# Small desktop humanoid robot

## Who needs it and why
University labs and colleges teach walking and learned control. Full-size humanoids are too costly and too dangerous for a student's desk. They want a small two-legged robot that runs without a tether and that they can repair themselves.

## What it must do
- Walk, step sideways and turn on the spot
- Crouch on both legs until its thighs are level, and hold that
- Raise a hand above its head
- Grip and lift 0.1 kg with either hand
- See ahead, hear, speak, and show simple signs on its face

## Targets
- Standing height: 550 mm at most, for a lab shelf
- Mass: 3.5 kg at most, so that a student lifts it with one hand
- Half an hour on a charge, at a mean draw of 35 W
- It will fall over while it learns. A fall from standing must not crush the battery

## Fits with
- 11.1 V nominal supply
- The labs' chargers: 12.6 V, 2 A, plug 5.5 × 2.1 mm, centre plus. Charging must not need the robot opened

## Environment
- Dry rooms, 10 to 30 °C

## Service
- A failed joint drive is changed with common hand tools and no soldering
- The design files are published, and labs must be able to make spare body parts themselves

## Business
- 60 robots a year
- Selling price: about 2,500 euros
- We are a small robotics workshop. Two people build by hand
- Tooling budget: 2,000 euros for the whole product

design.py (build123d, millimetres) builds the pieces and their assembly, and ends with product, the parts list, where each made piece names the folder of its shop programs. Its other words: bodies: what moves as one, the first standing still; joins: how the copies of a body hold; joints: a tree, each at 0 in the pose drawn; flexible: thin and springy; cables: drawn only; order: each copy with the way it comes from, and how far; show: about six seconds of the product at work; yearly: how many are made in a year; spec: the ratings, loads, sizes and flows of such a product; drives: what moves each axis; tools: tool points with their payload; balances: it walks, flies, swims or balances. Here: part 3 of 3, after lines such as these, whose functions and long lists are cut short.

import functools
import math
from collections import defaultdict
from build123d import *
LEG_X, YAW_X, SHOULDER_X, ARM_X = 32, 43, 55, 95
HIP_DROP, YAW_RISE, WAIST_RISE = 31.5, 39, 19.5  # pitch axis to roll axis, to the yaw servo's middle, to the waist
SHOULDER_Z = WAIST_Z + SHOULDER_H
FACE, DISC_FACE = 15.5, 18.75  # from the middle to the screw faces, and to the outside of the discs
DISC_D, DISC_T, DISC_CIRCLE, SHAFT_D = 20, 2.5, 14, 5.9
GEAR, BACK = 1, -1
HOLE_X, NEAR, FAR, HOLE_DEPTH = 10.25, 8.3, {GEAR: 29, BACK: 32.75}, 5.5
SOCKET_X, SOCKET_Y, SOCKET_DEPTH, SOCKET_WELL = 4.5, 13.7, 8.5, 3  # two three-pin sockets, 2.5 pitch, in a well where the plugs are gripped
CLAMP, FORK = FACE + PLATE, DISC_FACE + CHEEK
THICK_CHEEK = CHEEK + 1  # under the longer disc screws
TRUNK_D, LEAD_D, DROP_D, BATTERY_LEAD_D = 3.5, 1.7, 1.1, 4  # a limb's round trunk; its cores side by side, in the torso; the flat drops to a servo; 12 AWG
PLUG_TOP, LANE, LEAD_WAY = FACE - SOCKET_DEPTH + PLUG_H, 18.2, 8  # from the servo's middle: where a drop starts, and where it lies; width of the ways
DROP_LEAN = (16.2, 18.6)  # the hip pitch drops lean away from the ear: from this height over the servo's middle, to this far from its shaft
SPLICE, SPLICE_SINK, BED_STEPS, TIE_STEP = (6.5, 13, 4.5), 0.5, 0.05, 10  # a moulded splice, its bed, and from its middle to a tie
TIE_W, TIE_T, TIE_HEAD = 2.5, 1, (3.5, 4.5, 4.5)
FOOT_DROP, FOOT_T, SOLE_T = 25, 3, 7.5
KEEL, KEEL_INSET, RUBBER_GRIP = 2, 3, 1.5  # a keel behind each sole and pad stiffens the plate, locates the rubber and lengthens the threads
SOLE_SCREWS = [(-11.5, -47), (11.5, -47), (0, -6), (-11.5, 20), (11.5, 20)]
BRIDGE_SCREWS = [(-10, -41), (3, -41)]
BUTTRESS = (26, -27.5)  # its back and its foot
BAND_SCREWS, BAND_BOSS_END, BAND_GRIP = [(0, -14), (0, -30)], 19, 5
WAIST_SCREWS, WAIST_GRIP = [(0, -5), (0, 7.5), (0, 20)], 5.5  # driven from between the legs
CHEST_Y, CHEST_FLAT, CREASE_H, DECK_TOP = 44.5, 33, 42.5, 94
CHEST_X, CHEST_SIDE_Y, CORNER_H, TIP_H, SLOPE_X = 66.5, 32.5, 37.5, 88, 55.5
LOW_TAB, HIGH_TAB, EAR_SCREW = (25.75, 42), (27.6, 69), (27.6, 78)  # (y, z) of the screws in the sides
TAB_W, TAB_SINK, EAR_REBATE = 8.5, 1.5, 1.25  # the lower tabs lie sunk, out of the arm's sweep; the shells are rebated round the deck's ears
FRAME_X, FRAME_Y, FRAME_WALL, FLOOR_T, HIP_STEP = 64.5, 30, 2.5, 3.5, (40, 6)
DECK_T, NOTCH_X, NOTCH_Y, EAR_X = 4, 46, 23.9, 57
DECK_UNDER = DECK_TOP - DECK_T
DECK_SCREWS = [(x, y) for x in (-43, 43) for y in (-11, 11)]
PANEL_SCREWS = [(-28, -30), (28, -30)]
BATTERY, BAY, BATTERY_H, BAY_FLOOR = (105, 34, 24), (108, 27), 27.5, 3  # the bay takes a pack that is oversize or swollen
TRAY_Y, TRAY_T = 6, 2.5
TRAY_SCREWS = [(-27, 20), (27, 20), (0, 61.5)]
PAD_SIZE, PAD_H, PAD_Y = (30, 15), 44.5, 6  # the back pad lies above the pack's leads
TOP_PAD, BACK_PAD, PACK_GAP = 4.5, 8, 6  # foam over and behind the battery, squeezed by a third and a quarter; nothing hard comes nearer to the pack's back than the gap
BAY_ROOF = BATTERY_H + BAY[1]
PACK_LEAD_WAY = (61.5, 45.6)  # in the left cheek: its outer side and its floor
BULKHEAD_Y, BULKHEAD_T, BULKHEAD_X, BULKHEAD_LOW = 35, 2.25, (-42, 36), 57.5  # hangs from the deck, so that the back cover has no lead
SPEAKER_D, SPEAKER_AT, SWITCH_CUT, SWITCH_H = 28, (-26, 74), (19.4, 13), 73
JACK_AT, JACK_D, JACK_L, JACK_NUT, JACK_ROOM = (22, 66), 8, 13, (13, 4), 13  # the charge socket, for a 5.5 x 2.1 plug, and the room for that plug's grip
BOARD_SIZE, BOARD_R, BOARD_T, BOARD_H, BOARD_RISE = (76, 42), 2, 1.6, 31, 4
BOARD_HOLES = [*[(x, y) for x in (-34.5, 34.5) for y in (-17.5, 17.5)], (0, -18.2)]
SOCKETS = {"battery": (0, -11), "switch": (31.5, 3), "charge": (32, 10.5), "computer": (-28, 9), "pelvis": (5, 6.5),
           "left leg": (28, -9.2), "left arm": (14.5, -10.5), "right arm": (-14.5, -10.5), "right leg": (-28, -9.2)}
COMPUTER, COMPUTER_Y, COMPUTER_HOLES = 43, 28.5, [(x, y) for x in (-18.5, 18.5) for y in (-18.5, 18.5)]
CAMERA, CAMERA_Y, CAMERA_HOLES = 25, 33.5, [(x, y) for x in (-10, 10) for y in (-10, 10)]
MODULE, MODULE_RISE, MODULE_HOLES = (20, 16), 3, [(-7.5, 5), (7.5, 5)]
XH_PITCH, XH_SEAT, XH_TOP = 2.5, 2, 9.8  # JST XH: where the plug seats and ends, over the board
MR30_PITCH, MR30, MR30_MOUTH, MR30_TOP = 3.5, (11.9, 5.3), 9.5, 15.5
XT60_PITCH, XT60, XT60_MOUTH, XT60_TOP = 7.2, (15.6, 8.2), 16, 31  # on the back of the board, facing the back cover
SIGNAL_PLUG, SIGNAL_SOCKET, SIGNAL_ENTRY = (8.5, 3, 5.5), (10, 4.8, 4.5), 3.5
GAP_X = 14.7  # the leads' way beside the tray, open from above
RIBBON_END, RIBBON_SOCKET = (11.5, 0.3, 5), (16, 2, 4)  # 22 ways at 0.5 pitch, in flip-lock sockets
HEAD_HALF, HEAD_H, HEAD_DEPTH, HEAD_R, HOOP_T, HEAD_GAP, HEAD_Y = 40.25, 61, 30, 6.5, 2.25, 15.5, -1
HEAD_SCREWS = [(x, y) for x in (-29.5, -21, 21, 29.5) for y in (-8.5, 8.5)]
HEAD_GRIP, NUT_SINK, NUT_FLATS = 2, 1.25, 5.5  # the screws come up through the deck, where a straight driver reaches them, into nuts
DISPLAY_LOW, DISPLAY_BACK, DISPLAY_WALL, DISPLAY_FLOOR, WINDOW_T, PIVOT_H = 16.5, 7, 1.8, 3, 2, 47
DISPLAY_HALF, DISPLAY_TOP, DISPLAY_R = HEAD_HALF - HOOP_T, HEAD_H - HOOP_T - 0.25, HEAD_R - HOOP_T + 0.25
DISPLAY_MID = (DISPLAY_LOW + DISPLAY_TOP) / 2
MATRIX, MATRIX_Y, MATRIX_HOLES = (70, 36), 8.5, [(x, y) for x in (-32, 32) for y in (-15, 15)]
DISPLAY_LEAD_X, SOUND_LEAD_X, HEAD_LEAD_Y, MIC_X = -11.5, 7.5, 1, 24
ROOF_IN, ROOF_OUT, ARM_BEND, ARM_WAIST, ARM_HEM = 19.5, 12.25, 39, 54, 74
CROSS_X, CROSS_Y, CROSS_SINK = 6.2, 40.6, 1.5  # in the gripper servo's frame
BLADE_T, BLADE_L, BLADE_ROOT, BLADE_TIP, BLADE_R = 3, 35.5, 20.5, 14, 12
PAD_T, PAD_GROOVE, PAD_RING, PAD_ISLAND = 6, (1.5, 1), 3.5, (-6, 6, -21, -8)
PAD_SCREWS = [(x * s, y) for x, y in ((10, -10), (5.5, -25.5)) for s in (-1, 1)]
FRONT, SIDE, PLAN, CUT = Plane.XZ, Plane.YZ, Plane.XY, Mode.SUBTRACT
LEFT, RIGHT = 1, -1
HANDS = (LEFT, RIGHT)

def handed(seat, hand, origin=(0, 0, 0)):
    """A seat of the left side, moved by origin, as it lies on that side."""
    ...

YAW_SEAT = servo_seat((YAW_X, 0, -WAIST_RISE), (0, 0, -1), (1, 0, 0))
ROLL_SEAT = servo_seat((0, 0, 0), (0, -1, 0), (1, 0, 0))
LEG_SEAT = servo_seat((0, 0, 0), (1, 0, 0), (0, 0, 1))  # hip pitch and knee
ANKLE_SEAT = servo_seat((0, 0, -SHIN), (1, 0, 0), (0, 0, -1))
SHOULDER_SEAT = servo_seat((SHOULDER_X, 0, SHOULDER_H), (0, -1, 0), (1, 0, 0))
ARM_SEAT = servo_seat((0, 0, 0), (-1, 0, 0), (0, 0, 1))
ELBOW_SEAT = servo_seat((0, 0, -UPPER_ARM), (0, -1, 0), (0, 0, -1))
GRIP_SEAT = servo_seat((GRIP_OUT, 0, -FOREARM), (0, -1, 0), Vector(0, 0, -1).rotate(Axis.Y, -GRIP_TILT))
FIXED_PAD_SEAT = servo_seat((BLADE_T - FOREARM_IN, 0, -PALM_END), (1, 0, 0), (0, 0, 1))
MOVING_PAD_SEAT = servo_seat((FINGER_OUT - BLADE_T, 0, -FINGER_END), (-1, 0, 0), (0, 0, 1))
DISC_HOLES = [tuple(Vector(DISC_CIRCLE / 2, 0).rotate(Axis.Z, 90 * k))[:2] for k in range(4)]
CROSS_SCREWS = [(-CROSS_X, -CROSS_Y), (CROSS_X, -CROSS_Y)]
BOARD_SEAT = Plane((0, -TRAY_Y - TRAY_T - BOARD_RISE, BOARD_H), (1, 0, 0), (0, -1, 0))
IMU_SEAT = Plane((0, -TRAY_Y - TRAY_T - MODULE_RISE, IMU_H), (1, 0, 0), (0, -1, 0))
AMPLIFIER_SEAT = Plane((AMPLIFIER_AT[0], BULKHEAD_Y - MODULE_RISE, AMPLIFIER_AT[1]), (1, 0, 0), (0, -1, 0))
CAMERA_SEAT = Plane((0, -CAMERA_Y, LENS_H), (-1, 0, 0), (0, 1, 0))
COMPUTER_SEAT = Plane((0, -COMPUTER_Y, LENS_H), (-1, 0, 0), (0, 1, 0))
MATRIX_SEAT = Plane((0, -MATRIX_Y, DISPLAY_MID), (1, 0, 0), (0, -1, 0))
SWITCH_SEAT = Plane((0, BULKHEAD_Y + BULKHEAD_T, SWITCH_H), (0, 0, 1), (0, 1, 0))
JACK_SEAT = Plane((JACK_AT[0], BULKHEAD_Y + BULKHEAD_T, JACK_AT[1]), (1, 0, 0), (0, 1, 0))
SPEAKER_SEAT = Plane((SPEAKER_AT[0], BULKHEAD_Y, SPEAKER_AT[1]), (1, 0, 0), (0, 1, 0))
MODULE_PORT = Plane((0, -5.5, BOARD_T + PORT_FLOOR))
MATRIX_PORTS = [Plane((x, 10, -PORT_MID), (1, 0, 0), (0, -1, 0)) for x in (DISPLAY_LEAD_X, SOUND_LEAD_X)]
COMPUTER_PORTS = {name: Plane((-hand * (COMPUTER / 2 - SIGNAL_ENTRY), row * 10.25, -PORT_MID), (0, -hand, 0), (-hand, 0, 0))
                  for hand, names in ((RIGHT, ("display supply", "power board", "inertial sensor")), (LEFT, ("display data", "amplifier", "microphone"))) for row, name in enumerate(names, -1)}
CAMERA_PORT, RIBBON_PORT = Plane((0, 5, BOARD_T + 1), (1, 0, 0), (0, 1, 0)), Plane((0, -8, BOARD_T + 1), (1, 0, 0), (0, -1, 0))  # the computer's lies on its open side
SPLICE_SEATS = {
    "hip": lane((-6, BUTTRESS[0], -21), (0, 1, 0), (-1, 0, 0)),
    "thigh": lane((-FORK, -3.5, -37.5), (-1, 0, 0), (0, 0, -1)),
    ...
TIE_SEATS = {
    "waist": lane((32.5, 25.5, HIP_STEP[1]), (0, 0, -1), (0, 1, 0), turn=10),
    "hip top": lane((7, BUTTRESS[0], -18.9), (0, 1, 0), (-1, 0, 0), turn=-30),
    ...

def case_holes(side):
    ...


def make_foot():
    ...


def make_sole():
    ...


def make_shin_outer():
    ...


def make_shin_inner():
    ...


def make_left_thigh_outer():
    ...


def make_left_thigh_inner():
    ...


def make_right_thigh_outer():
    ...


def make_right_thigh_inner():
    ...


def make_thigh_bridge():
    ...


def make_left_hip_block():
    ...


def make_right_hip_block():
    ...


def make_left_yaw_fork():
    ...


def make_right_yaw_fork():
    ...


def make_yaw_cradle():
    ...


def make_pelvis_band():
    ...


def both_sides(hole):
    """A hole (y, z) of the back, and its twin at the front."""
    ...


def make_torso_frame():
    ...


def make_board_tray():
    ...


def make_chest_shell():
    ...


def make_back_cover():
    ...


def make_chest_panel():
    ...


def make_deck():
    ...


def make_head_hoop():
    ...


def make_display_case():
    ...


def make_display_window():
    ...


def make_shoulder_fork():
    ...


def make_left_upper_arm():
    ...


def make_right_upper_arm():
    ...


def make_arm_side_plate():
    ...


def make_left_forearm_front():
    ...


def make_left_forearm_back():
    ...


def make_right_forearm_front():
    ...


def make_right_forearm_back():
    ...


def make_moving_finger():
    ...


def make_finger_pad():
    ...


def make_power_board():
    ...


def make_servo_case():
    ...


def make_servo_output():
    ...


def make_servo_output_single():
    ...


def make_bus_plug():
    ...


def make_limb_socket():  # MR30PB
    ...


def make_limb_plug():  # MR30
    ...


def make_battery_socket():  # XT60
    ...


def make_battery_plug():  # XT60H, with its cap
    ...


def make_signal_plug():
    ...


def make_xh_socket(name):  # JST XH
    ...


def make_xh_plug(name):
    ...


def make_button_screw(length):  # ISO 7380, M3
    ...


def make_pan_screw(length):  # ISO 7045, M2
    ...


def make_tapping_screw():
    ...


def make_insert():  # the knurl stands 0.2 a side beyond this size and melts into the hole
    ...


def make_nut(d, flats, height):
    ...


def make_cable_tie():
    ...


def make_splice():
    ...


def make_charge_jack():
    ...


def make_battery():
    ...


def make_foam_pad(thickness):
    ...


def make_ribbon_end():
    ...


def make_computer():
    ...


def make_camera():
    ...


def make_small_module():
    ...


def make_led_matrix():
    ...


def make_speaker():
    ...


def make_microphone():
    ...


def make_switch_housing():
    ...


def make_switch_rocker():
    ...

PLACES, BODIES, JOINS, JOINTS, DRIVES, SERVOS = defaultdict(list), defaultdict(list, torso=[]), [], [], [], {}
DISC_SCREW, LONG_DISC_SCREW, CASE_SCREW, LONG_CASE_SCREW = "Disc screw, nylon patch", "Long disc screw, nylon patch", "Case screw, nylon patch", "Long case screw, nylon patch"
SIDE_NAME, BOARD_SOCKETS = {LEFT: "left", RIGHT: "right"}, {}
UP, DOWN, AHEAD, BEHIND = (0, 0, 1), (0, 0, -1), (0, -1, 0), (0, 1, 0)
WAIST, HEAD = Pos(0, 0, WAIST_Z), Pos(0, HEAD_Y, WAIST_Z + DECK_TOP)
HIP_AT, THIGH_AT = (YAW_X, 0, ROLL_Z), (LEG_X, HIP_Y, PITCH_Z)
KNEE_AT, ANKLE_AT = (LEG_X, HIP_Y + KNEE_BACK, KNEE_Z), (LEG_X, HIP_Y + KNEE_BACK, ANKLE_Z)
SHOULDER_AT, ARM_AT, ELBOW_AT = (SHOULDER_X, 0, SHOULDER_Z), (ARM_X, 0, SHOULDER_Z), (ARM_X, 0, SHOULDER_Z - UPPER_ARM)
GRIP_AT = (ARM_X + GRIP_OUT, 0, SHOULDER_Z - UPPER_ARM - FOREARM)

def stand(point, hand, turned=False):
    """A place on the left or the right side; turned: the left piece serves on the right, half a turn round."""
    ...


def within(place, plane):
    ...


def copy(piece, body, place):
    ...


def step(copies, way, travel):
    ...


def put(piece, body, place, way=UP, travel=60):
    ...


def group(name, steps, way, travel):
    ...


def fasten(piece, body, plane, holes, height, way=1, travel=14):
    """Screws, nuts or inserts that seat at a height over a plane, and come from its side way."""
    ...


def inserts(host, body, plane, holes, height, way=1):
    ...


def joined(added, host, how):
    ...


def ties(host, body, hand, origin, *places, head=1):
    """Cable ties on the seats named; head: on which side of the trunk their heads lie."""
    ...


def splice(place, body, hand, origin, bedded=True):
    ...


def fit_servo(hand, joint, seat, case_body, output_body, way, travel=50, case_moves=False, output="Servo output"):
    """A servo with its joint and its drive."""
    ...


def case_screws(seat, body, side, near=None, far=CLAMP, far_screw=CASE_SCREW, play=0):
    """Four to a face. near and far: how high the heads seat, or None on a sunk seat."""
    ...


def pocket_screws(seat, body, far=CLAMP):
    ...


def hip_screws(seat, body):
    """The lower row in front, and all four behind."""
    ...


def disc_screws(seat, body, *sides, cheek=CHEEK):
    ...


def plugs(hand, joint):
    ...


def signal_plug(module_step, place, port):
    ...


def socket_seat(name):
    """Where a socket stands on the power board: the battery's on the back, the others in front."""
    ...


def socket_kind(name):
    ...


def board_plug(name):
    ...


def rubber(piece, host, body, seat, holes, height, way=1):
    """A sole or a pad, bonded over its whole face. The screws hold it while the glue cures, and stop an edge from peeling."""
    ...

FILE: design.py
def build_leg(hand):
    name, out, inward = SIDE_NAME[hand], (hand, 0, 0), (-hand, 0, 0)
    fork, hip, thigh, shin, foot = (f"{name} {link}" for link in ("yaw fork", "hip", "thigh", "shin", "foot"))
    roll, pitch, knee, ankle = (handed(seat, hand, at) for seat, at in ((ROLL_SEAT, HIP_AT), (LEG_SEAT, THIGH_AT), (LEG_SEAT, KNEE_AT), (ANKLE_SEAT, KNEE_AT)))
    across, floor = within(stand(THIGH_AT, hand), SIDE), within(stand((*ANKLE_AT[:2], 0), hand), PLAN)
    block = put(f"{name.title()} hip block", hip, stand(HIP_AT, hand))
    hip_steps = [block, fit_servo(hand, "hip roll", roll, hip, fork, out, case_moves=True), *hip_screws(roll, hip),
                 fit_servo(hand, "hip pitch", pitch, thigh, hip, DOWN, case_moves=True), *disc_screws(pitch, hip, GEAR, cheek=THICK_CHEEK), *disc_screws(pitch, hip, BACK),
                 *plugs(hand, "hip roll"), splice("hip", hip, hand, HIP_AT), *ties(block, hip, hand, HIP_AT, "hip top", "hip foot")]
    plate = put("Foot", foot, stand(ANKLE_AT, hand))
    foot_steps = [plate, *rubber("Sole", plate, foot, floor, SOLE_SCREWS, SOLE_T - KEEL - RUBBER_GRIP, -1)]
    outer, inner = (put(f"Shin {half}", shin, stand(KNEE_AT, hand, turned=True), inward) for half in ("outer", "inner"))
    shin_steps = [outer, fit_servo(hand, "knee", knee, shin, thigh, inward, case_moves=True), fit_servo(hand, "ankle pitch", ankle, shin, foot, inward),
                  *case_screws(knee, shin, GEAR), *case_screws(ankle, shin, GEAR),
                  *group(f"{shin} half", [inner, splice("shin", shin, hand, KNEE_AT), *ties(inner, shin, hand, KNEE_AT, "shin top")], inward, 60),
                  *case_screws(knee, shin, BACK), *case_screws(ankle, shin, BACK), *plugs(hand, "knee"), *plugs(hand, "ankle pitch"),
                  *group(f"{foot} unit", foot_steps, DOWN, 45), *disc_screws(ankle, foot, GEAR, BACK)]
    bridge = put("Thigh bridge", thigh, stand(THIGH_AT, hand))
    bridge_steps = [bridge, *[inserts(bridge, thigh, across, BRIDGE_SCREWS, way * FACE, way) for way in (1, -1)]]

    def close_thigh(piece, side):
        return [put(f"{name.title()} thigh {piece}", thigh, stand(THIGH_AT, hand), out if side == GEAR else inward),
                *case_screws(pitch, thigh, side, far=FORK, far_screw=LONG_CASE_SCREW)]

    def bolt_thigh(side):
        return [fasten("Screw M3x12", thigh, across, BRIDGE_SCREWS, hand * side * FORK, hand * side), *disc_screws(knee, thigh, side)]

    closing = close_thigh("inner", BACK)  # the trunk hangs behind the leg meanwhile, and is then laid on this plate
    steps = [*hip_steps, *close_thigh("outer", GEAR), *group(f"{name} bridge unit", bridge_steps, inward, 50), *group(f"{shin} unit", shin_steps, inward, 50),
             *bolt_thigh(GEAR), *closing, *bolt_thigh(BACK),
             *plugs(hand, "hip pitch"), splice("thigh", thigh, hand, THIGH_AT, bedded=False), *ties(closing[0], thigh, hand, THIGH_AT, "thigh top", "thigh foot")]
    return [*group(f"{name} leg", steps, DOWN, 35), *disc_screws(roll, fork, GEAR, BACK), *ties(FRAME, "torso", hand, WAIST.position, "waist"), board_plug(f"{name} leg")]


def build_arm(hand):
    name, out, inward = SIDE_NAME[hand], (hand, 0, 0), (-hand, 0, 0)
    shoulder, upper, fore, finger = (f"{name} {link}" for link in ("shoulder", "upper arm", "forearm", "finger"))
    roll = handed(SHOULDER_SEAT, hand, WAIST.position)
    pitch, elbow, grip = handed(ARM_SEAT, hand, ARM_AT), handed(ELBOW_SEAT, hand, ARM_AT), handed(GRIP_SEAT, hand, ELBOW_AT)
    fixed, moving = handed(FIXED_PAD_SEAT, hand, ELBOW_AT), handed(MOVING_PAD_SEAT, hand, GRIP_AT)
    torso_steps = [fit_servo(hand, "shoulder roll", roll, "torso", shoulder, out), *pocket_screws(roll, "torso")]
    box = put(f"{name.title()} upper arm", upper, stand(ARM_AT, hand))
    upper_steps = [box, fit_servo(hand, "shoulder pitch", pitch, upper, shoulder, inward, case_moves=True, output="Servo output single"),
                   *case_screws(pitch, upper, BACK, near=CLAMP), *plugs(hand, "shoulder pitch"),
                   put("Arm side plate", upper, stand(ARM_AT, hand, turned=True), inward), *case_screws(pitch, upper, GEAR, far=None),
                   put("Shoulder fork", shoulder, stand(SHOULDER_AT, hand, turned=True), inward), *disc_screws(pitch, shoulder, GEAR, cheek=THICK_CHEEK),
                   fit_servo(hand, "elbow", elbow, upper, fore, DOWN), *pocket_screws(elbow, upper), *plugs(hand, "elbow")]
    back = put(f"{name.title()} forearm back", fore, stand(ELBOW_AT, hand))
    back_steps = [back, inserts(back, fore, grip, CROSS_SCREWS, 0), fit_servo(hand, "gripper", grip, fore, finger, AHEAD),
                  *case_screws(grip, fore, BACK, near=CLAMP), *plugs(hand, "gripper")]
    fore_steps = [*group(f"{fore} unit", back_steps, BEHIND, 50), *disc_screws(elbow, fore, BACK),
                  put(f"{name.title()} forearm front", fore, stand(ELBOW_AT, hand), AHEAD), *disc_screws(elbow, fore, GEAR),
                  *case_screws(grip, fore, GEAR, near=CLAMP), fasten("Screw M3x25", fore, grip, CROSS_SCREWS, FORK - CROSS_SINK, 1, 28),
                  *rubber("Finger pad", back, fore, fixed, PAD_SCREWS, KEEL + RUBBER_GRIP)]
    tip = put("Moving finger", finger, stand(GRIP_AT, hand, turned=True))
    finger_steps = [tip, *rubber("Finger pad", tip, finger, moving, PAD_SCREWS, KEEL + RUBBER_GRIP)]
    steps = [*upper_steps, *fore_steps, *group(f"{finger} unit", finger_steps, grip.y_dir, 70), *disc_screws(grip, finger, GEAR, BACK),
             splice("upper arm", upper, hand, ARM_AT), *ties(box, upper, hand, ARM_AT, "arm top", "arm foot"), splice("forearm", fore, hand, ELBOW_AT), *ties(back, fore, hand, ELBOW_AT, "forearm top")]
    return [*torso_steps, *group(f"{name} arm", steps, out, 45), *disc_screws(roll, shoulder, GEAR, BACK),
            *plugs(hand, "shoulder roll"), splice("shoulder", "torso", hand, WAIST.position), *ties(FRAME, "torso", hand, WAIST.position, "shoulder", head=-1), board_plug(f"{name} arm")]


def fit_board(piece, seat, holes, ports=()):
    """A bought module, its screws, and the plugs in its sockets."""
    board = put(piece, "torso", seat.location, seat.z_dir, 30)
    return [board, fasten("Tapping screw", "torso", seat, holes, BOARD_T), *[signal_plug(board, seat.location, port) for port in ports]]


def build_power_board():
    """The board with its sockets, screwed to the tray."""
    seat = within(WAIST, BOARD_SEAT)
    board = put("Power board", "torso", seat.location)
    for name in SOCKETS:
        BOARD_SOCKETS[name] = joined(put(f"{socket_kind(name)} socket", "torso", socket_seat(name).location, socket_seat(name).z_dir, 5), board, "solder")
    return [*group("board unit", [board, *BOARD_SOCKETS.values()], seat.z_dir, 40), fasten("Tapping screw", "torso", seat, BOARD_HOLES, BOARD_T)]


def build_pelvis():
    cradle, band = put("Yaw cradle", "torso", WAIST), put("Pelvis band", "torso", WAIST)
    steps = [cradle]
    for hand in HANDS:
        seat, fork = handed(YAW_SEAT, hand, WAIST.position), f"{SIDE_NAME[hand]} yaw fork"
        steps += [fit_servo(hand, "hip yaw", seat, "torso", fork, (hand, 0, 0)), *pocket_screws(seat, "torso", far=None),
                  *plugs(hand, "hip yaw"), put(fork.capitalize(), fork, stand(HIP_AT, hand), (hand, 0, 0), 70), *disc_screws(seat, fork, GEAR, BACK)]
    return [*steps, *group("band unit", [band, inserts(band, "torso", within(WAIST, FRONT), BAND_SCREWS, BAND_BOSS_END, -1)], AHEAD, 30),
            fasten("Screw M3x10", "torso", within(WAIST, FRONT), BAND_SCREWS, BAND_BOSS_END - BAND_GRIP, -1, 50)]


def build_frame():
    plan, front, side = within(WAIST, PLAN), within(WAIST, FRONT), within(WAIST, SIDE)
    pad = put("Battery pad", "torso", WAIST * Plane((0, PAD_Y, BAY_ROOF), (1, 0, 0), DOWN).location)
    steps = [FRAME, inserts(FRAME, "torso", plan, WAIST_SCREWS, 0, -1), inserts(FRAME, "torso", plan, DECK_SCREWS, DECK_UNDER), inserts(FRAME, "torso", front, TRAY_SCREWS, TRAY_Y),
             *[inserts(FRAME, "torso", side, both_sides(LOW_TAB), hand * (FRAME_X - TAB_SINK), hand) for hand in HANDS],
             joined({"put": pad["put"], "path": [[0, 0, -5], [0, 40, 0]]}, FRAME, "glue")]
    return [*group("frame unit", steps, UP, 40), fasten("Screw M3x10", "torso", plan, WAIST_SCREWS, -WAIST_GRIP, -1, 45),
            put("Board tray", "torso", WAIST, AHEAD, 40), fasten("Screw M3x8", "torso", front, TRAY_SCREWS, TRAY_Y + TRAY_T),
            *build_power_board(), board_plug("pelvis"), *fit_board("Inertial sensor", within(WAIST, IMU_SEAT), MODULE_HOLES, [MODULE_PORT])]


def build_deck():
    """The deck with the head above it, and the switch, charge socket, speaker and amplifier on its bulkhead. Their leads are laid into the gaps beside the tray as it comes down."""
    case, face = put("Display case", "torso", HEAD), Plane((0, WINDOW_T - HEAD_DEPTH / 2, DISPLAY_MID), (1, 0, 0), AHEAD)
    microphone = {"put": [copy("Microphone", "torso", HEAD * Pos(MIC_X, 0, DISPLAY_LOW + DISPLAY_WALL))], "path": [[0, 0, 4], [0, -25, 0]]}
    matrix = within(HEAD, MATRIX_SEAT)
    board, screws, *leads = fit_board("LED matrix", matrix, MATRIX_HOLES, MATRIX_PORTS)
    display = [case, *[inserts(case, "torso", within(HEAD, SIDE), [(0, PIVOT_H)], hand * DISPLAY_HALF, hand) for hand in HANDS], joined(microphone, case, "glue"),
               *group("matrix unit", [board, *leads], AHEAD, 30), screws,
               joined(put("Display window", "torso", HEAD * face.location, AHEAD, 20), case, "glue")]  # the window is on peelable tape
    deck, switch = put("Deck", "torso", WAIST), within(WAIST, SWITCH_SEAT)
    unit = [copy("Power switch housing", "torso", switch.location), copy("Power switch rocker", "rocker", switch.location)]
    JOINTS.append({"name": "power switch", "type": "hinge", "on": "torso", "moves": "rocker", "at": list(switch.offset(1).origin), "axis": list(switch.y_dir), "range": [-20, 0], "holds_by": unit})
    steps = [deck, *[inserts(deck, "torso", within(WAIST, SIDE), both_sides(HIGH_TAB), hand * FRAME_X, hand) for hand in HANDS],
             put("Head hoop", "torso", HEAD), fasten("Nut M3", "torso", within(HEAD, PLAN), HEAD_SCREWS, HOOP_T - NUT_SINK, 1, 8),
             fasten("Screw M3x6", "torso", within(HEAD, PLAN), HEAD_SCREWS, -HEAD_GRIP, -1, 10),
             *group("display unit", display, AHEAD, 30), *[fasten("Screw M3x8", "torso", within(HEAD, SIDE), [(0, PIVOT_H)], hand * HEAD_HALF, hand) for hand in HANDS],
             joined(put("Speaker", "torso", WAIST * SPEAKER_SEAT.location, AHEAD, 20), deck, "glue"), joined(step(unit, BEHIND, 25), deck, "snap"),
             put("Charge jack", "torso", WAIST * JACK_SEAT.location, BEHIND, 20), fasten("Nut M8", "torso", within(WAIST, JACK_SEAT), [(0, 0)], -BULKHEAD_T, -1),
             *fit_board("Amplifier", within(WAIST, AMPLIFIER_SEAT), MODULE_HOLES, [MODULE_PORT])]
    return [*group("deck unit", steps, UP, 60), fasten("Screw M3x8", "torso", within(WAIST, PLAN), DECK_SCREWS, DECK_TOP), board_plug("switch"), board_plug("charge")]


def tab_screws(end):
    """For the chest shell (0) or the back cover (1)."""
    return [fasten("Screw M3x8", "torso", within(WAIST, SIDE), [both_sides(tab)[end]], hand * (CHEST_X - sink), hand, 9) for hand in HANDS for tab, sink in ((LOW_TAB, TAB_SINK), (HIGH_TAB, 0))]

def build_chest():
    """The ribbon is latched in the camera before the computer covers it; its tail is then folded round the computer's lower edge, and latched on the open side.
    The panel is plugged up while it is held 40 off the shell, on its leads' service loops. Two screws free it again, for the computer's card and USB socket."""
    shell, panel, side, ear = put("Chest shell", "torso", WAIST), put("Chest panel", "torso", WAIST), within(WAIST, SIDE), both_sides(EAR_SCREW)[:1]
    panel_steps = [panel, inserts(panel, "torso", within(WAIST, PLAN), PANEL_SCREWS, DECK_UNDER),
                   *fit_board("Camera", within(WAIST, CAMERA_SEAT), CAMERA_HOLES, [CAMERA_PORT]),
                   *fit_board("Computer", within(WAIST, COMPUTER_SEAT), COMPUTER_HOLES, [RIBBON_PORT, *COMPUTER_PORTS.values()])]
    return [board_plug("computer"), *group("shell unit", [shell, *[inserts(shell, "torso", side, ear, hand * EAR_X, hand) for hand in HANDS]], AHEAD, 30),
            *tab_screws(0), *[fasten("Screw M3x12", "torso", side, ear, hand * FRAME_X, hand, 13) for hand in HANDS],
            *group("panel unit", panel_steps, AHEAD, 40), fasten("Screw M3x8", "torso", within(WAIST, PLAN), PANEL_SCREWS, DECK_TOP)]


def build_back():
    """The pack goes in last, and is plugged from the same side. It stays in, and is charged through the socket beside the rocker."""
    cover = put("Back cover", "torso", WAIST)
    pad = put("Back pad", "torso", WAIST * Plane((0, BATTERY[1] - TRAY_Y + PACK_GAP, PAD_H), (1, 0, 0), AHEAD).location, AHEAD, 20)
    return [put("Battery", "torso", WAIST * Pos(0, -TRAY_Y, BATTERY_H), BEHIND, 45), board_plug("battery"), *group("back unit", [cover, joined(pad, cover, "glue")], BEHIND, 30), *tab_screws(1)]


FRAME = put("Torso frame", "torso", WAIST)
ORDER = [*build_pelvis(), *build_frame(), *build_arm(LEFT), *build_arm(RIGHT), *build_deck(), *build_leg(LEFT), *build_leg(RIGHT), *build_chest(), *build_back()]


# A limb's harness is made up on the bench. Its trunk lies on the outside of the limb, or in ways that are open at an edge or a seam, so that it is laid in
# Only the round trunk flexes. Its free length from tie to tie, and its tightest bend in the joint's range: hip yaw and roll 112 and 11, hip pitch 65 and 12,
# knee 97 and 14, shoulder 121 and 16, elbow 59 and 13. Flat leads and the camera's ribbon lie still, and are drawn round
def route(body, *corners, d=LEAD_D):
    """A run on one body: straight lines through corners, with bends of three times the lead's thickness."""
    points = [Vector(corner) for corner in corners]
    ways = [(b - a).normalized() for a, b in zip(points, points[1:])]
    marks = [(points[0], ways[0])]
    for point, before, after in zip(points[1:], ways, ways[1:]):
        reach = 3.05 * d * math.tan(math.radians(before.get_angle(after)) / 2)
        marks += [(point - before * reach, before), (point + after * reach, after)]
    marks.append((points[-1], ways[-1]))
    return [(body, point, way) for k, (point, way) in enumerate(marks) if k == 0 or (point - marks[k - 1][0]).length > 0.2]


def slack(body, point, way):
    """A point of a free loop across a joint."""
    return [(body, Vector(point), Vector(way).normalized())]


def cable(*runs, d=LEAD_D, hand=LEFT, finish="black rubber"):
    flip = lambda v: [round(hand * v.X, 3), round(v.Y, 3), round(v.Z, 3)]
    return {"d": d, "finish": finish, "through": [[body if body == "torso" else f"{SIDE_NAME[hand]} {body}", flip(point), flip(way)] for run in runs for body, point, way in run]}


def from_waist(*corners):
    return [Vector(corner) + WAIST.position for corner in corners]


def wire(d, *corners, finish="black rubber"):
    """A lead in the torso or the head, through corners given from the waist."""
    return cable(route("torso", *from_waist(*corners), d=d), d=d, finish=finish)


def socket(name, height, shift=0):
    """A point over one of the power board's sockets, from the waist."""
    return socket_seat(name).from_local_coords((shift, 0, height)) - WAIST.position


def behind(joint, *spots):
    """Points on the back of a left servo, each (across, height over its middle, along from its shaft)."""
    return [SERVOS[LEFT, joint][0].from_local_coords((across, -along, -height)) for across, height, along in spots]


def tied(place, body, origin, before=TIE_W / 2, after=TIE_W / 2):
    """The straight stretch of trunk through a tie."""
    seat = TIE_SEATS[place]
    return [(body, seat.from_local_coords((0, y, TRUNK_D / 2)) + origin, seat.y_dir) for y in (-before, after)]


def spliced(place, body, origin, end):
    """The trunk where it enters (-1) or leaves (1) a splice."""
    seat = SPLICE_SEATS[place]
    return [(body, seat.from_local_coords((0, end * SPLICE[1] / 2, TRUNK_D / 2)) + origin, seat.y_dir)]


def beside(seat, origin, side, *reaches):
    """Points of a drop that lies beside the trunk, and shares its ties."""
    return [seat.from_local_coords((side * (TRUNK_D + DROP_D) / 2, reach, DROP_D / 2)) + origin for reach in reaches]


def drop(joint, k, height, *corners):
    """From one of a servo's two plugs up to a height over the servo's middle, and on to its splice."""
    return route(SERVOS[LEFT, joint][1].removeprefix("left "), *behind(joint, (k * SOCKET_X, PLUG_TOP, SOCKET_Y), (k * SOCKET_X, height, SOCKET_Y)), *corners, d=DROP_D)


def limb_leads(hand, tail, trunk, drops):
    return [cable(tail, hand=hand), *[cable(*runs, d=TRUNK_D, hand=hand, finish="white rubber") for runs in trunk], *[cable(run, d=DROP_D, hand=hand) for run in drops]]


def leg_leads(hand):
    """A loop that stands well behind the cradle takes up yaw and roll. At hip pitch and knee the trunk bows past the axis, on the leg's inner side."""
    up, end, yaw = WAIST.position, SPLICE[1] / 2, YAW_X - SOCKET_Y
    hip, thigh, shin = (SPLICE_SEATS[place] for place in ("hip", "thigh", "shin"))
    waist = tied("waist", "torso", up, TIE_W)
    tail = route("torso", *from_waist(socket("left leg", MR30_TOP), socket("left leg", MR30_TOP + 5.2), (22.5, -34.8, 12.7), (27.5, -27.5, 9.8), (30, -19, 5.1), (30, 12, 5.1)), waist[0][1])
    trunk = [[waist, slack("yaw fork", up + (61.5, 45.5, -30), (0.4, -0.3, -0.9)), tied("hip top", "hip", HIP_AT), spliced("hip", "hip", HIP_AT, -1)],
             [spliced("hip", "hip", HIP_AT, 1), tied("hip foot", "hip", HIP_AT, after=3.5), slack("hip", Vector(THIGH_AT) + (-27.5, 13.5, 5.5), (-0.3, -0.8, -0.5)),
              tied("thigh top", "thigh", THIGH_AT), spliced("thigh", "thigh", THIGH_AT, -1)],
             [spliced("thigh", "thigh", THIGH_AT, 1), tied("thigh foot", "thigh", THIGH_AT), slack("thigh", Vector(KNEE_AT) + (-26.5, -7.5, 21), (-0.1, 0.1, -1)),
              slack("shin", Vector(KNEE_AT) + (-24, -1.5, -20), (0.3, 0.1, -0.9)), tied("shin top", "shin", KNEE_AT), spliced("shin", "shin", KNEE_AT, -1)]]
    drops, pelvis = [], []
    for k in (-1, 1):
        drops += [drop("hip roll", k, BUTTRESS[0] + 2, *[hip.from_local_coords((-SPLICE[0] / 2 - out, 2.5 * k, 2)) + HIP_AT for out in (4, 0)]),
                  drop("hip pitch", k, DROP_LEAN[0], *behind("hip pitch", (k * SOCKET_X, FORK + DROP_D / 2, DROP_LEAN[1])), *beside(thigh, THIGH_AT, k, -14, -end)),
                  drop("knee", k, LANE, *beside(shin, KNEE_AT, -k, -18, -end)),
                  drop("ankle pitch", k, LANE, *behind("ankle pitch", (k * 2.5, LANE, 36.7)), *beside(shin, KNEE_AT, k, end + 6.2, end))]
        corners = [(21, -37.1, 30 - k), (33 - k, -34, 18), (33 - k, -21, 3), (yaw - k - 1, -11.5, 1), (yaw - k - 1, k * SOCKET_X - 4, 1), (yaw, k * SOCKET_X, 1), (yaw, k * SOCKET_X, PLUG_TOP - WAIST_RISE)]
        pelvis.append(wire(DROP_D, *[socket("pelvis", MR30_TOP + out, 2 * hand) - (0, 0, k) for out in (0, 7.5)], *[(hand * x, y, z) for x, y, z in corners]))
    return [*limb_leads(hand, tail, trunk, drops), *pelvis]


def arm_leads(hand):
    """A loop behind the shoulder takes up roll and pitch, so that nothing lies in the armpit; a bow behind the elbow takes up that joint."""
    up, end, under = WAIST.position, SPLICE[1] / 2, ARM_BEND - DROP_D
    shelf, upper, fore = (SPLICE_SEATS[place] for place in ("shoulder", "upper arm", "forearm"))
    inlet = spliced("shoulder", "torso", up, -1)[0][1]
    tail = route("torso", *from_waist(socket("left arm", MR30_TOP), socket("left arm", MR30_TOP + 5.4), (15, -35, 33), (15.5, -16.5, 48), (15.5, -16.5, 59.5), (15.5, inlet.Y, 59.5)), inlet)
    trunk = [[spliced("shoulder", "torso", up, 1), tied("shoulder", "torso", up, after=4), slack("torso", up + (63, 56, 47), (0.7, 0.7, -0.1)),
              slack("upper arm", Vector(ARM_AT) + (5, 33.5, 4), (0, -0.8, -0.6)), tied("arm top", "upper arm", ARM_AT), spliced("upper arm", "upper arm", ARM_AT, -1)],
             [spliced("upper arm", "upper arm", ARM_AT, 1), tied("arm foot", "upper arm", ARM_AT), slack("forearm", Vector(ELBOW_AT) + (0, 25.5, -15.5), (0, -0.3, -1)),
              tied("forearm top", "forearm", ELBOW_AT), spliced("forearm", "forearm", ELBOW_AT, -1)]]
    drops = []
    for k in (-1, 1):
        top, side = shelf.from_local_coords((0, 2.25 * k, SPLICE[2] - SPLICE_SINK)) + up, upper.from_local_coords((-SPLICE[0] / 2, 2 - 1.5 * k, DROP_D)) + ARM_AT
        x = side.X - 5.2 - 1.5 * k  # in through the upper window, and under the servo's tail
        drops += [drop("shoulder roll", k, top.Y, (top.X, top.Y, SHOULDER_Z - k * SOCKET_X), top),
                  drop("shoulder pitch", k, LANE, *behind("shoulder pitch", (3.5 * k, LANE, under), (3.5 * k, x - ARM_X, under)), (x, side.Y, SHOULDER_Z - under), (x, side.Y, side.Z), side),
                  drop("elbow", k, CLAMP + 1, *beside(TIE_SEATS["arm foot"], ARM_AT, -k, 4.5, -6), *beside(upper, ARM_AT, -k, end + 3, end)),
                  drop("gripper", k, LANE, *beside(fore, ELBOW_AT, -k, end + 4, end))]
    return limb_leads(hand, tail, trunk, drops)


def torso_leads():
    def leaving(seat, port, reach, plug=SIGNAL_PLUG):
        """A lead's end in its plug, and its first corner."""
        return [within(seat.location, port).from_local_coords((0, 0, plug[2] + height)) for height in (0, reach)]

    def service_loop(name, reach, y, z):
        """From the gap beside the tray, out past the computer and back into its plug."""
        end, corner = leaving(COMPUTER_SEAT, COMPUTER_PORTS[name], reach)
        return [(math.copysign(GAP_X, end.X), y, z), (corner.X, y, z), corner, end]

    red, black, neck, matrix = "red rubber", "black rubber", HEAD_Y + HEAD_LEAD_Y, within(Pos(0, HEAD_Y, DECK_TOP), MATRIX_SEAT)
    pack, tabs, mic = BATTERY[1] - TRAY_Y + 4.2, SWITCH_SEAT.origin.Y - 20, (MIC_X, HEAD_Y, DECK_TOP + DISPLAY_LOW + DISPLAY_WALL + 2.9)
    way, jack = PACK_LEAD_WAY[0] - 2.5, lambda x, z: JACK_SEAT.from_local_coords((x, 0, -JACK_L - z))
    start, finish = leaving(CAMERA_SEAT, CAMERA_PORT, 2, RIBBON_END), leaving(COMPUTER_SEAT, RIBBON_PORT, 9.5, RIBBON_END)
    pad, tag = lambda y, z: AMPLIFIER_SEAT.from_local_coords((-8, y, z)), lambda x, z: SPEAKER_SEAT.from_local_coords((x, 8.9, z))
    return [
        *[wire(BATTERY_LEAD_D, (BATTERY[0] / 2, y, start_h), (way, y + 10, z), (way, pack, z), (x, pack, z), socket("battery", XT60_TOP + 13.5, pole), socket("battery", XT60_TOP, pole), finish=colour)
          for y, start_h, z, x, pole, colour in ((5, 47.8, 47.8, 41.5, -XT60_PITCH / 2, red), (-3, 49, 52.2, 39.5, XT60_PITCH / 2, black))],
        *[wire(1.2, (0, tabs, SWITCH_H + tab), (0, 11, SWITCH_H + tab), (13, 6, z), (13, y, z), (13, y, 50), socket("switch", 16, pin) + (0, 0, pin), socket("switch", XH_TOP, pin), finish=red)
          for tab, y, z, pin in ((0, -20.5, 67.5, -XH_PITCH / 2), (7, -22.5, 69.5, XH_PITCH / 2))],
        *[wire(1.2, jack(tag_x, 0), jack(tag_x, reach), (x, JACK_SEAT.origin.Y - JACK_L - reach, z), (x, y, z), (x + 2.5, y - 2, 53), socket("charge", 17, pin) + (0, 0, 1 + pin / 2), socket("charge", XH_TOP, pin), finish=colour)
          for tag_x, reach, x, y, z, pin, colour in ((-2, 3.7, 13, -18.5, 63, -XH_PITCH, red), (2, 5.2, 15, -20.5, 63.5, XH_PITCH, black))],
        wire(1.2, socket("computer", XH_TOP), socket("computer", XH_TOP + 5), (-46, -32, 40), (-43, -35.5, 62), *leaving(COMPUTER_SEAT, COMPUTER_PORTS["power board"], 14)[::-1], finish=red),
        wire(RIBBON_END[1], *start, *[(0, -COMPUTER_Y - 0.55, corner.Z) for corner in (start[1], finish[1])], *finish[::-1], finish="white rubber"),
        wire(1.2, *leaving(IMU_SEAT, MODULE_PORT, 3.8), *service_loop("inertial sensor", 18, -23, 78.5)),
        wire(1.2, *leaving(AMPLIFIER_SEAT, MODULE_PORT, 3.7), (GAP_X + 1.3, 20.2, 76), (GAP_X + 1.3, 8, 66.5), *service_loop("amplifier", 17, -23, 66.5)),
        *[wire(1, pad(y, BOARD_T), pad(y, 5.5), (8, 26.5, z), (-16, 26.5, z), tag(pole, -8.5), tag(pole, -3.7), finish=colour) for y, z, pole, colour in ((-2, 61, 1.3, red), (-5, 58.5, -1.3, black))],
        *[wire(3, *leaving(matrix, port, 5), (x, neck, DECK_TOP + 23), (x, neck, DECK_UNDER), (hand * GAP_X, neck + 3, 74.5), *service_loop(name, 21, -23.5, 74.5))
          for port, name, hand, x in zip(MATRIX_PORTS, ("display supply", "display data"), (RIGHT, LEFT), (DISPLAY_LEAD_X, SOUND_LEAD_X - 1))],
        wire(1.5, mic, Vector(mic) + (0, 0, 6), (SOUND_LEAD_X + 2, neck, mic[2] + 6), (SOUND_LEAD_X + 2, neck, DECK_UNDER - 1), (GAP_X + 0.5, neck - 4, 79.5), *service_loop("microphone", 18, -21.5, 79.5)),
    ]


# Rails, all from the power board. A servo draws 1.37 A at its rated torque and 4.2 A at its peak, which its own overload cut-off ends after 2 s.
#   battery   11.1 V (9 to 12.6), 3S 2.2 Ah, 77 A, by two 12 AWG leads and an XT60 (30 A, 60 A peak), through a 30 A plug-in blade fuse and a TVS diode.
#             All 18 drives at their rated torque take 24.7 A.
#   charge    12.6 V, 2 A, from a three-cell lithium charger in the socket on the back (centre plus), by two leads of 0.35 mm2 and an XH plug (3 A), through a self-resetting
#             fuse and a diode to the pack, whose own board balances it. It works with the rocker off or on, so that the robot also runs on the bench with its back shut.
#   servo bus 11.1 V, 30 A, behind a P-channel switch that the rocker on the back turns on; the rocker cuts all 18 drives.
#             Five feeds of supply, ground and half-duplex data, each on an MR30 (15 A, 30 A peak) behind a self-resetting fuse that holds 7 A and trips at 14 A.
#             A feed has four servos at most: 5.5 A rated, 16.8 A peak. Its trunk runs unbroken past them, so no servo's plug carries another's current:
#             two fine-stranded cores of 0.75 mm2 in FEP (15 A) and a data core, twisted in a round braided sleeve that ends inside the torso.
#             A drop of 0.35 mm2, spliced to the trunk, reaches each of a servo's two 3 A sockets: 6 A for its 4.2. Each servo holds its own driver and encoder.
#             The drops of the hip yaws start in their feed's plug, and have no splice.
#             Pelvis: both hip yaws (31, 41). Leg: roll, pitch, knee, ankle (32 to 35, 42 to 45). Arm: roll, pitch, elbow, gripper (11 to 14, 21 to 24).
#   5 V       2 A, step-down converter: the computer, and through its sockets the LED matrix and the amplifier with its speaker.
#   3.3 V     the bus buffers from the board's regulator; camera, inertial sensor and microphone from the computer.
# The computer's flat six-core lead carries 5 V, ground, transmit, receive, direction and the battery's voltage.
CABLES = [*[lead for hand in HANDS for lead in (*leg_leads(hand), *arm_leads(hand))], *torso_leads()]

if __name__ == "__main__":
    def copies(piece, shape):
        return [place * shape for place in PLACES[piece]]

    assembly = Compound(children=[
        PLACES["Yaw cradle"][0] * make_yaw_cradle(),  # Yaw cradle-1
        PLACES["Pelvis band"][0] * make_pelvis_band(),  # Pelvis band-1
        PLACES["Left yaw fork"][0] * make_left_yaw_fork(),  # Left yaw fork-1
        PLACES["Right yaw fork"][0] * make_right_yaw_fork(),  # Right yaw fork-1
        PLACES["Torso frame"][0] * make_torso_frame(),  # Torso frame-1
        PLACES["Board tray"][0] * make_board_tray(),  # Board tray-1
        PLACES["Power board"][0] * make_power_board(),  # Power board-1
        PLACES["Left upper arm"][0] * make_left_upper_arm(),  # Left upper arm-1
        *copies("Arm side plate", make_arm_side_plate()),  # Arm side plate
        *copies("Shoulder fork", make_shoulder_fork()),  # Shoulder fork
        PLACES["Left forearm back"][0] * make_left_forearm_back(),  # Left forearm back-1
        PLACES["Left forearm front"][0] * make_left_forearm_front(),  # Left forearm front-1
        *copies("Finger pad", make_finger_pad()),  # Finger pad
        *copies("Moving finger", make_moving_finger()),  # Moving finger
        PLACES["Right upper arm"][0] * make_right_upper_arm(),  # Right upper arm-1
        PLACES["Right forearm back"][0] * make_right_forearm_back(),  # Right forearm back-1
        PLACES["Right forearm front"][0] * make_right_forearm_front(),  # Right forearm front-1
        PLACES["Display case"][0] * make_display_case(),  # Display case-1
        PLACES["Display window"][0] * make_display_window(),  # Display window-1
        PLACES["Chest panel"][0] * make_chest_panel(),  # Chest panel-1
        PLACES["Deck"][0] * make_deck(),  # Deck-1
        PLACES["Head hoop"][0] * make_head_hoop(),  # Head hoop-1
        PLACES["Left hip block"][0] * make_left_hip_block(),  # Left hip block-1
        *copies("Foot", make_foot()),  # Foot
        *copies("Sole", make_sole()),  # Sole
        *copies("Shin outer", make_shin_outer()),  # Shin outer
        *copies("Shin inner", make_shin_inner()),  # Shin inner
        *copies("Thigh bridge", make_thigh_bridge()),  # Thigh bridge
        PLACES["Left thigh outer"][0] * make_left_thigh_outer(),  # Left thigh outer-1
        PLACES["Left thigh inner"][0] * make_left_thigh_inner(),  # Left thigh inner-1
        PLACES["Right hip block"][0] * make_right_hip_block(),  # Right hip block-1
        PLACES["Right thigh outer"][0] * make_right_thigh_outer(),  # Right thigh outer-1
        PLACES["Right thigh inner"][0] * make_right_thigh_inner(),  # Right thigh inner-1
        PLACES["Back cover"][0] * make_back_cover(),  # Back cover-1
        PLACES["Chest shell"][0] * make_chest_shell(),  # Chest shell-1
        *copies("Servo case", make_servo_case()),  # Servo case
        *copies("Servo output", make_servo_output()),  # Servo output
        *copies("Servo output single", make_servo_output_single()),  # Servo output single
        *copies("Bus plug", make_bus_plug()),  # Bus plug
        *copies("Limb socket", make_limb_socket()),  # Limb socket
        *copies("Limb plug", make_limb_plug()),  # Limb plug
        PLACES["Switch socket"][0] * make_xh_socket("switch"),  # Switch socket-1
        PLACES["Switch plug"][0] * make_xh_plug("switch"),  # Switch plug-1
        PLACES["Computer socket"][0] * make_xh_socket("computer"),  # Computer socket-1
        PLACES["Computer plug"][0] * make_xh_plug("computer"),  # Computer plug-1
        PLACES["Battery socket"][0] * make_battery_socket(),  # Battery socket-1
        PLACES["Battery plug"][0] * make_battery_plug(),  # Battery plug-1
        PLACES["Battery"][0] * make_battery(),  # Battery-1
        PLACES["Battery pad"][0] * make_foam_pad(TOP_PAD),  # Battery pad-1
        PLACES["Back pad"][0] * make_foam_pad(BACK_PAD),  # Back pad-1
        PLACES["Charge jack"][0] * make_charge_jack(),  # Charge jack-1
        PLACES["Charge socket"][0] * make_xh_socket("charge"),  # Charge socket-1
        PLACES["Charge plug"][0] * make_xh_plug("charge"),  # Charge plug-1
        PLACES["Computer"][0] * make_computer(),  # Computer-1
        PLACES["Camera"][0] * make_camera(),  # Camera-1
        PLACES["Inertial sensor"][0] * make_small_module(),  # Inertial sensor-1
        PLACES["Amplifier"][0] * make_small_module(),  # Amplifier-1
        PLACES["LED matrix"][0] * make_led_matrix(),  # LED matrix-1
        PLACES["Speaker"][0] * make_speaker(),  # Speaker-1
        PLACES["Microphone"][0] * make_microphone(),  # Microphone-1
        PLACES["Power switch housing"][0] * make_switch_housing(),  # Power switch housing-1
        PLACES["Power switch rocker"][0] * make_switch_rocker(),  # Power switch rocker-1
        *copies("Signal plug", make_signal_plug()),  # Signal plug
        *copies("Ribbon end", make_ribbon_end()),  # Ribbon end
        *copies("Splice", make_splice()),  # Splice
        *copies("Cable tie", make_cable_tie()),  # Cable tie
        *copies("Disc screw, nylon patch", make_button_screw(5)),  # Disc screw, nylon patch
        *copies("Long disc screw, nylon patch", make_button_screw(6)),  # Long disc screw, nylon patch
        *copies("Screw M3x6", make_button_screw(6)),  # Screw M3x6
        *copies("Screw M3x8", make_button_screw(8)),  # Screw M3x8
        *copies("Screw M3x10", make_button_screw(10)),  # Screw M3x10
        *copies("Screw M3x12", make_button_screw(12)),  # Screw M3x12
        *copies("Screw M3x25", make_button_screw(25)),  # Screw M3x25
        *copies("Case screw, nylon patch", make_pan_screw(6)),  # Case screw, nylon patch
        *copies("Long case screw, nylon patch", make_pan_screw(10)),  # Long case screw, nylon patch
        *copies("Tapping screw", make_tapping_screw()),  # Tapping screw
        *copies("Insert", make_insert()),  # Insert
        *copies("Nut M3", make_nut(3, NUT_FLATS, 2.4)),  # Nut M3
        PLACES["Nut M8"][0] * make_nut(JACK_D, *JACK_NUT),  # Nut M8-1
    ])

WHITE, DARK, BLACK = "#e4e1e0 plastic", "#353538 plastic", "#161616 plastic"
PRINTED = {WHITE: ["Torso frame", "Pelvis band", "Chest shell", "Back cover", "Head hoop", "Left yaw fork", "Right yaw fork", "Left hip block", "Right hip block",
                   "Left thigh outer", "Left thigh inner", "Right thigh outer", "Right thigh inner", "Thigh bridge", "Shin outer", "Shin inner", "Foot",
                   "Shoulder fork", "Left upper arm", "Right upper arm", "Arm side plate", "Left forearm front", "Left forearm back", "Right forearm front", "Right forearm back", "Moving finger"],
           DARK: ["Deck", "Chest panel", "Yaw cradle", "Board tray"], BLACK: ["Display case"]}
SERVO = "serial bus servo 45.2 x 24.7 x 35, 12 V, coreless motor, steel gears 345:1, 12-bit magnetic encoder, 4.9 N m at 4.2 A"


def made(piece, material, finish):
    return {"folder": piece.lower().replace(" ", "_"), "material": material, "finish": finish}


def connector(name, grams, finish="white plastic"):
    return {"bought": name, "material": "PA6", "finish": finish, "grams": grams}


def tapped(d, pitch, holes, start, end):
    return [{"male": False, "d": d, "pitch": pitch, "from": [x, y, start], "to": [x, y, end]} for x, y in holes]


def output_disc(*sides):
    threads = [thread for side in sides for thread in tapped(3, 0.5, DISC_HOLES, side * DISC_FACE, side * (DISC_FACE - DISC_T))]
    return {"bought": SERVO, "material": "aluminium", "finish": "aluminium", "grams": 4 + 2.5 * len(sides), "threads": threads}  # the shaft, and each disc with its centre screw


def both(**angles):
    return {f"{side} {joint.replace('_', ' ')}": angle for side in SIDE_NAME.values() for joint, angle in angles.items()}


def stride(lead, trail):
    return {f"{lead} hip pitch": 45, f"{lead} knee": 65, f"{lead} ankle pitch": 20, f"{lead} hip roll": 6, f"{lead} hip yaw": 12, f"{lead} shoulder pitch": -30,
            f"{trail} hip pitch": 0, f"{trail} knee": 0, f"{trail} ankle pitch": 0, f"{trail} hip roll": 0, f"{trail} hip yaw": 0, f"{trail} shoulder pitch": 40, **both(shoulder_roll=8)}


product = {
    "name": "Zeroth Bot desktop humanoid robot",
    "yearly": 60,
    "pieces": {
        **{piece: made(piece, "PETG", finish) for finish, pieces in PRINTED.items() for piece in pieces},
        "Sole": made("Sole", "rubber NBR", "black rubber"),
        "Finger pad": made("Finger pad", "rubber NBR", "black rubber"),
        "Display window": made("Display window", "acrylic", "#0c0c0e plastic"),  # smoked, so that the lit matrix shows through
        "Power board": made("Power board", "FR4", "green"),
        "Servo case": {"bought": SERVO, "material": "aluminium", "finish": "#1d1d1f paint", "grams": 71,
                       "threads": [thread for side in (GEAR, BACK) for thread in tapped(2, 0.4, case_holes(side), side * FACE, side * (FACE - HOLE_DEPTH))]},
        "Servo output": output_disc(GEAR, BACK),
        "Servo output single": output_disc(GEAR),
        "Bus plug": {"bought": "keyed crimp plug, 3 pins, 2.5 pitch, 3 A", "material": "PA6", "finish": "black plastic", "grams": 0.3},
        "Limb socket": connector("board connector MR30PB-M, 3 poles, 15 A, 30 A peak", 1.3, "yellow plastic"),
        "Limb plug": connector("cable connector MR30-FB, 3 poles, 15 A, 30 A peak", 1.5, "yellow plastic"),
        "Signal plug": connector("keyed crimp plug, 6 pins, 1.25 pitch, 2 A", 0.15),
        "Switch socket": connector("board header JST B2B-XH-A, 2 pins, 3 A", 0.3),
        "Switch plug": connector("crimp plug JST XHP-2, 2 pins, 3 A", 0.2),
        "Charge socket": connector("board header JST B3B-XH-A, 3 pins, 3 A", 0.4),
        "Charge plug": connector("crimp plug JST XHP-3, 3 pins, 3 A", 0.3),
        "Charge jack": {"bought": "JACK 5.5x2.1", "finish": "nickel"},
        "Ribbon end": {"bought": "flat flexible cable, 22 ways, 0.5 pitch, 60 long, with stiffened ends", "material": "PET", "finish": "#2a5fbf plastic", "grams": 0.15},
        "Splice": {"bought": "three-core splice of a limb's harness, crimped and low-pressure moulded, 15 A", "material": "PA6", "finish": "white plastic", "grams": 0.7},
        "Computer socket": connector("board header JST B6B-XH-A, 6 pins, 3 A", 0.7),
        "Computer plug": connector("crimp plug JST XHP-6, 6 pins, 3 A", 0.6),
        "Battery socket": connector("board connector XT60PB-M, 2 poles, 30 A, 60 A peak", 3.5, "yellow plastic"),
        "Battery plug": connector("cable connector XT60H-F, 2 poles, 30 A, 60 A peak", 4, "yellow plastic"),
        "Battery": {"bought": "lithium polymer battery pack 3S 11.1 V 2.2 Ah 35C with protection and balancing board, thermistor and balance lead, 105 x 34 x 24", "material": "lithium polymer", "finish": "#24467a plastic", "grams": 185},
        "Battery pad": {"bought": "self-adhesive foam pad 30 x 15 x 4.5", "material": "foam", "finish": "black rubber", "grams": 0.3},
        "Back pad": {"bought": "self-adhesive foam pad 30 x 15 x 8", "material": "foam", "finish": "black rubber", "grams": 0.6},
        "Computer": {"bought": "single-board computer 43 x 43, dual core 1 GHz, 0.5 TOPS, Wi-Fi with chip antenna, 5 V 2.5 W", "material": "FR4", "finish": "#1f5a36 plastic", "grams": 22},
        "Camera": {"bought": "camera module 25 x 25, 1080p, wide-angle M12 lens, 3.3 V", "material": "FR4", "finish": BLACK, "grams": 9},
        "Inertial sensor": {"bought": "six-axis inertial sensor module 20 x 16, I2C, 3.3 V", "material": "FR4", "finish": "#2a3f8f plastic", "grams": 2},
        "Amplifier": {"bought": "I2S audio amplifier module 20 x 16, 5 V", "material": "FR4", "finish": "#5a2a7a plastic", "grams": 2},

        "LED matrix": {"bought": "LED matrix display module 32 x 16, white, with I2C driver, 5 V 1.5 W", "material": "FR4", "finish": BLACK, "grams": 18},
        "Speaker": {"bought": "miniature speaker, 28 across, 8 ohm, 2 W", "material": "zinc steel", "finish": "zinc steel", "grams": 5.5},
        "Microphone": {"bought": "electret microphone, 6 across, with solder pads", "material": "aluminium", "finish": "aluminium", "grams": 0.25},
        "Power switch housing": {"bought": "rectangular rocker switch 21 x 15, cut-out 19.2 x 13, 1-pole, 10 A", "material": "pa66", "finish": "black plastic", "grams": 3},
        "Power switch rocker": {"bought": "rectangular rocker switch 21 x 15, cut-out 19.2 x 13, 1-pole, 10 A", "material": "pa66", "finish": "black plastic", "grams": 1},
        DISC_SCREW: {"bought": "ISO7380 M3x5", "finish": "zinc steel"},  # it takes four turns of the disc's five; a longer one would foul the case
        LONG_DISC_SCREW: {"bought": "ISO7380 M3x6", "finish": "zinc steel"},
        "Screw M3x6": {"bought": "ISO7380 M3x6", "finish": "zinc steel"},
        "Screw M3x8": {"bought": "ISO7380 M3x8", "finish": "zinc steel"},
        "Screw M3x10": {"bought": "ISO7380 M3x10", "finish": "zinc steel"},
        "Screw M3x12": {"bought": "ISO7380 M3x12", "finish": "zinc steel"},
        "Screw M3x25": {"bought": "ISO7380 M3x25", "finish": "zinc steel"},
        CASE_SCREW: {"bought": "ISO7045 M2x6", "finish": "zinc steel"},
        LONG_CASE_SCREW: {"bought": "ISO7045 M2x10", "finish": "zinc steel"},
        "Tapping screw": {"bought": "TAPPING 2x6"},
        "Insert": {"bought": "INSERT M3x5"},
        "Nut M3": {"bought": "ISO4032 M3", "finish": "zinc steel"},
        "Nut M8": {"bought": "ISO4035 M8x1", "finish": "zinc steel"},
        "Cable tie": {"bought": "cable tie 2.5 x 100, nylon, 80 N", "material": "pa66", "finish": "white plastic", "grams": 0.3, "flexible": True},
    },
    "bodies": dict(BODIES),
    "joins": JOINS,
    "joints": JOINTS,
    "drives": DRIVES,
    "tools": [{"on": pad, "at": list((place * Pos(0, -BLADE_L / 2, PAD_T)).position), "payload_kg": 0.1} for pad, place in (("Finger pad-1", PLACES["Finger pad"][0]), ("Finger pad-3", PLACES["Finger pad"][2]))],
    "balances": True,  # on its narrow feet it tips backward at about 6 degrees unless the controller holds it up
    "cables": CABLES,
    "order": ORDER,
    "show": [
        {"light": True, "seconds": 0.3},
        {"move": stride("left", "right"), "seconds": 0.9},
        {"move": stride("right", "left"), "seconds": 1},
        {"move": {**both(hip_pitch=0, knee=0, ankle_pitch=0, hip_roll=0, hip_yaw=0), "right shoulder pitch": 0, "left shoulder pitch": 150, "left shoulder roll": -8, "left elbow": -40}, "seconds": 1},
        {"move": {"left elbow": 20}, "seconds": 0.5},
        {"move": both(shoulder_pitch=10, shoulder_roll=55, elbow=0), "seconds": 0.8},
        {"move": both(shoulder_pitch=70, shoulder_roll=5, elbow=35, gripper=35), "seconds": 0.8},
        {"move": both(gripper=-18), "seconds": 0.5},
        {"move": both(shoulder_pitch=0, shoulder_roll=0, elbow=0, gripper=0), "seconds": 0.9},
    ],
    "spec": {"size": [None, None, 480], "grams": 3000, "volts": 11.1, "watts": 35, "run_hours": 0.5},
}
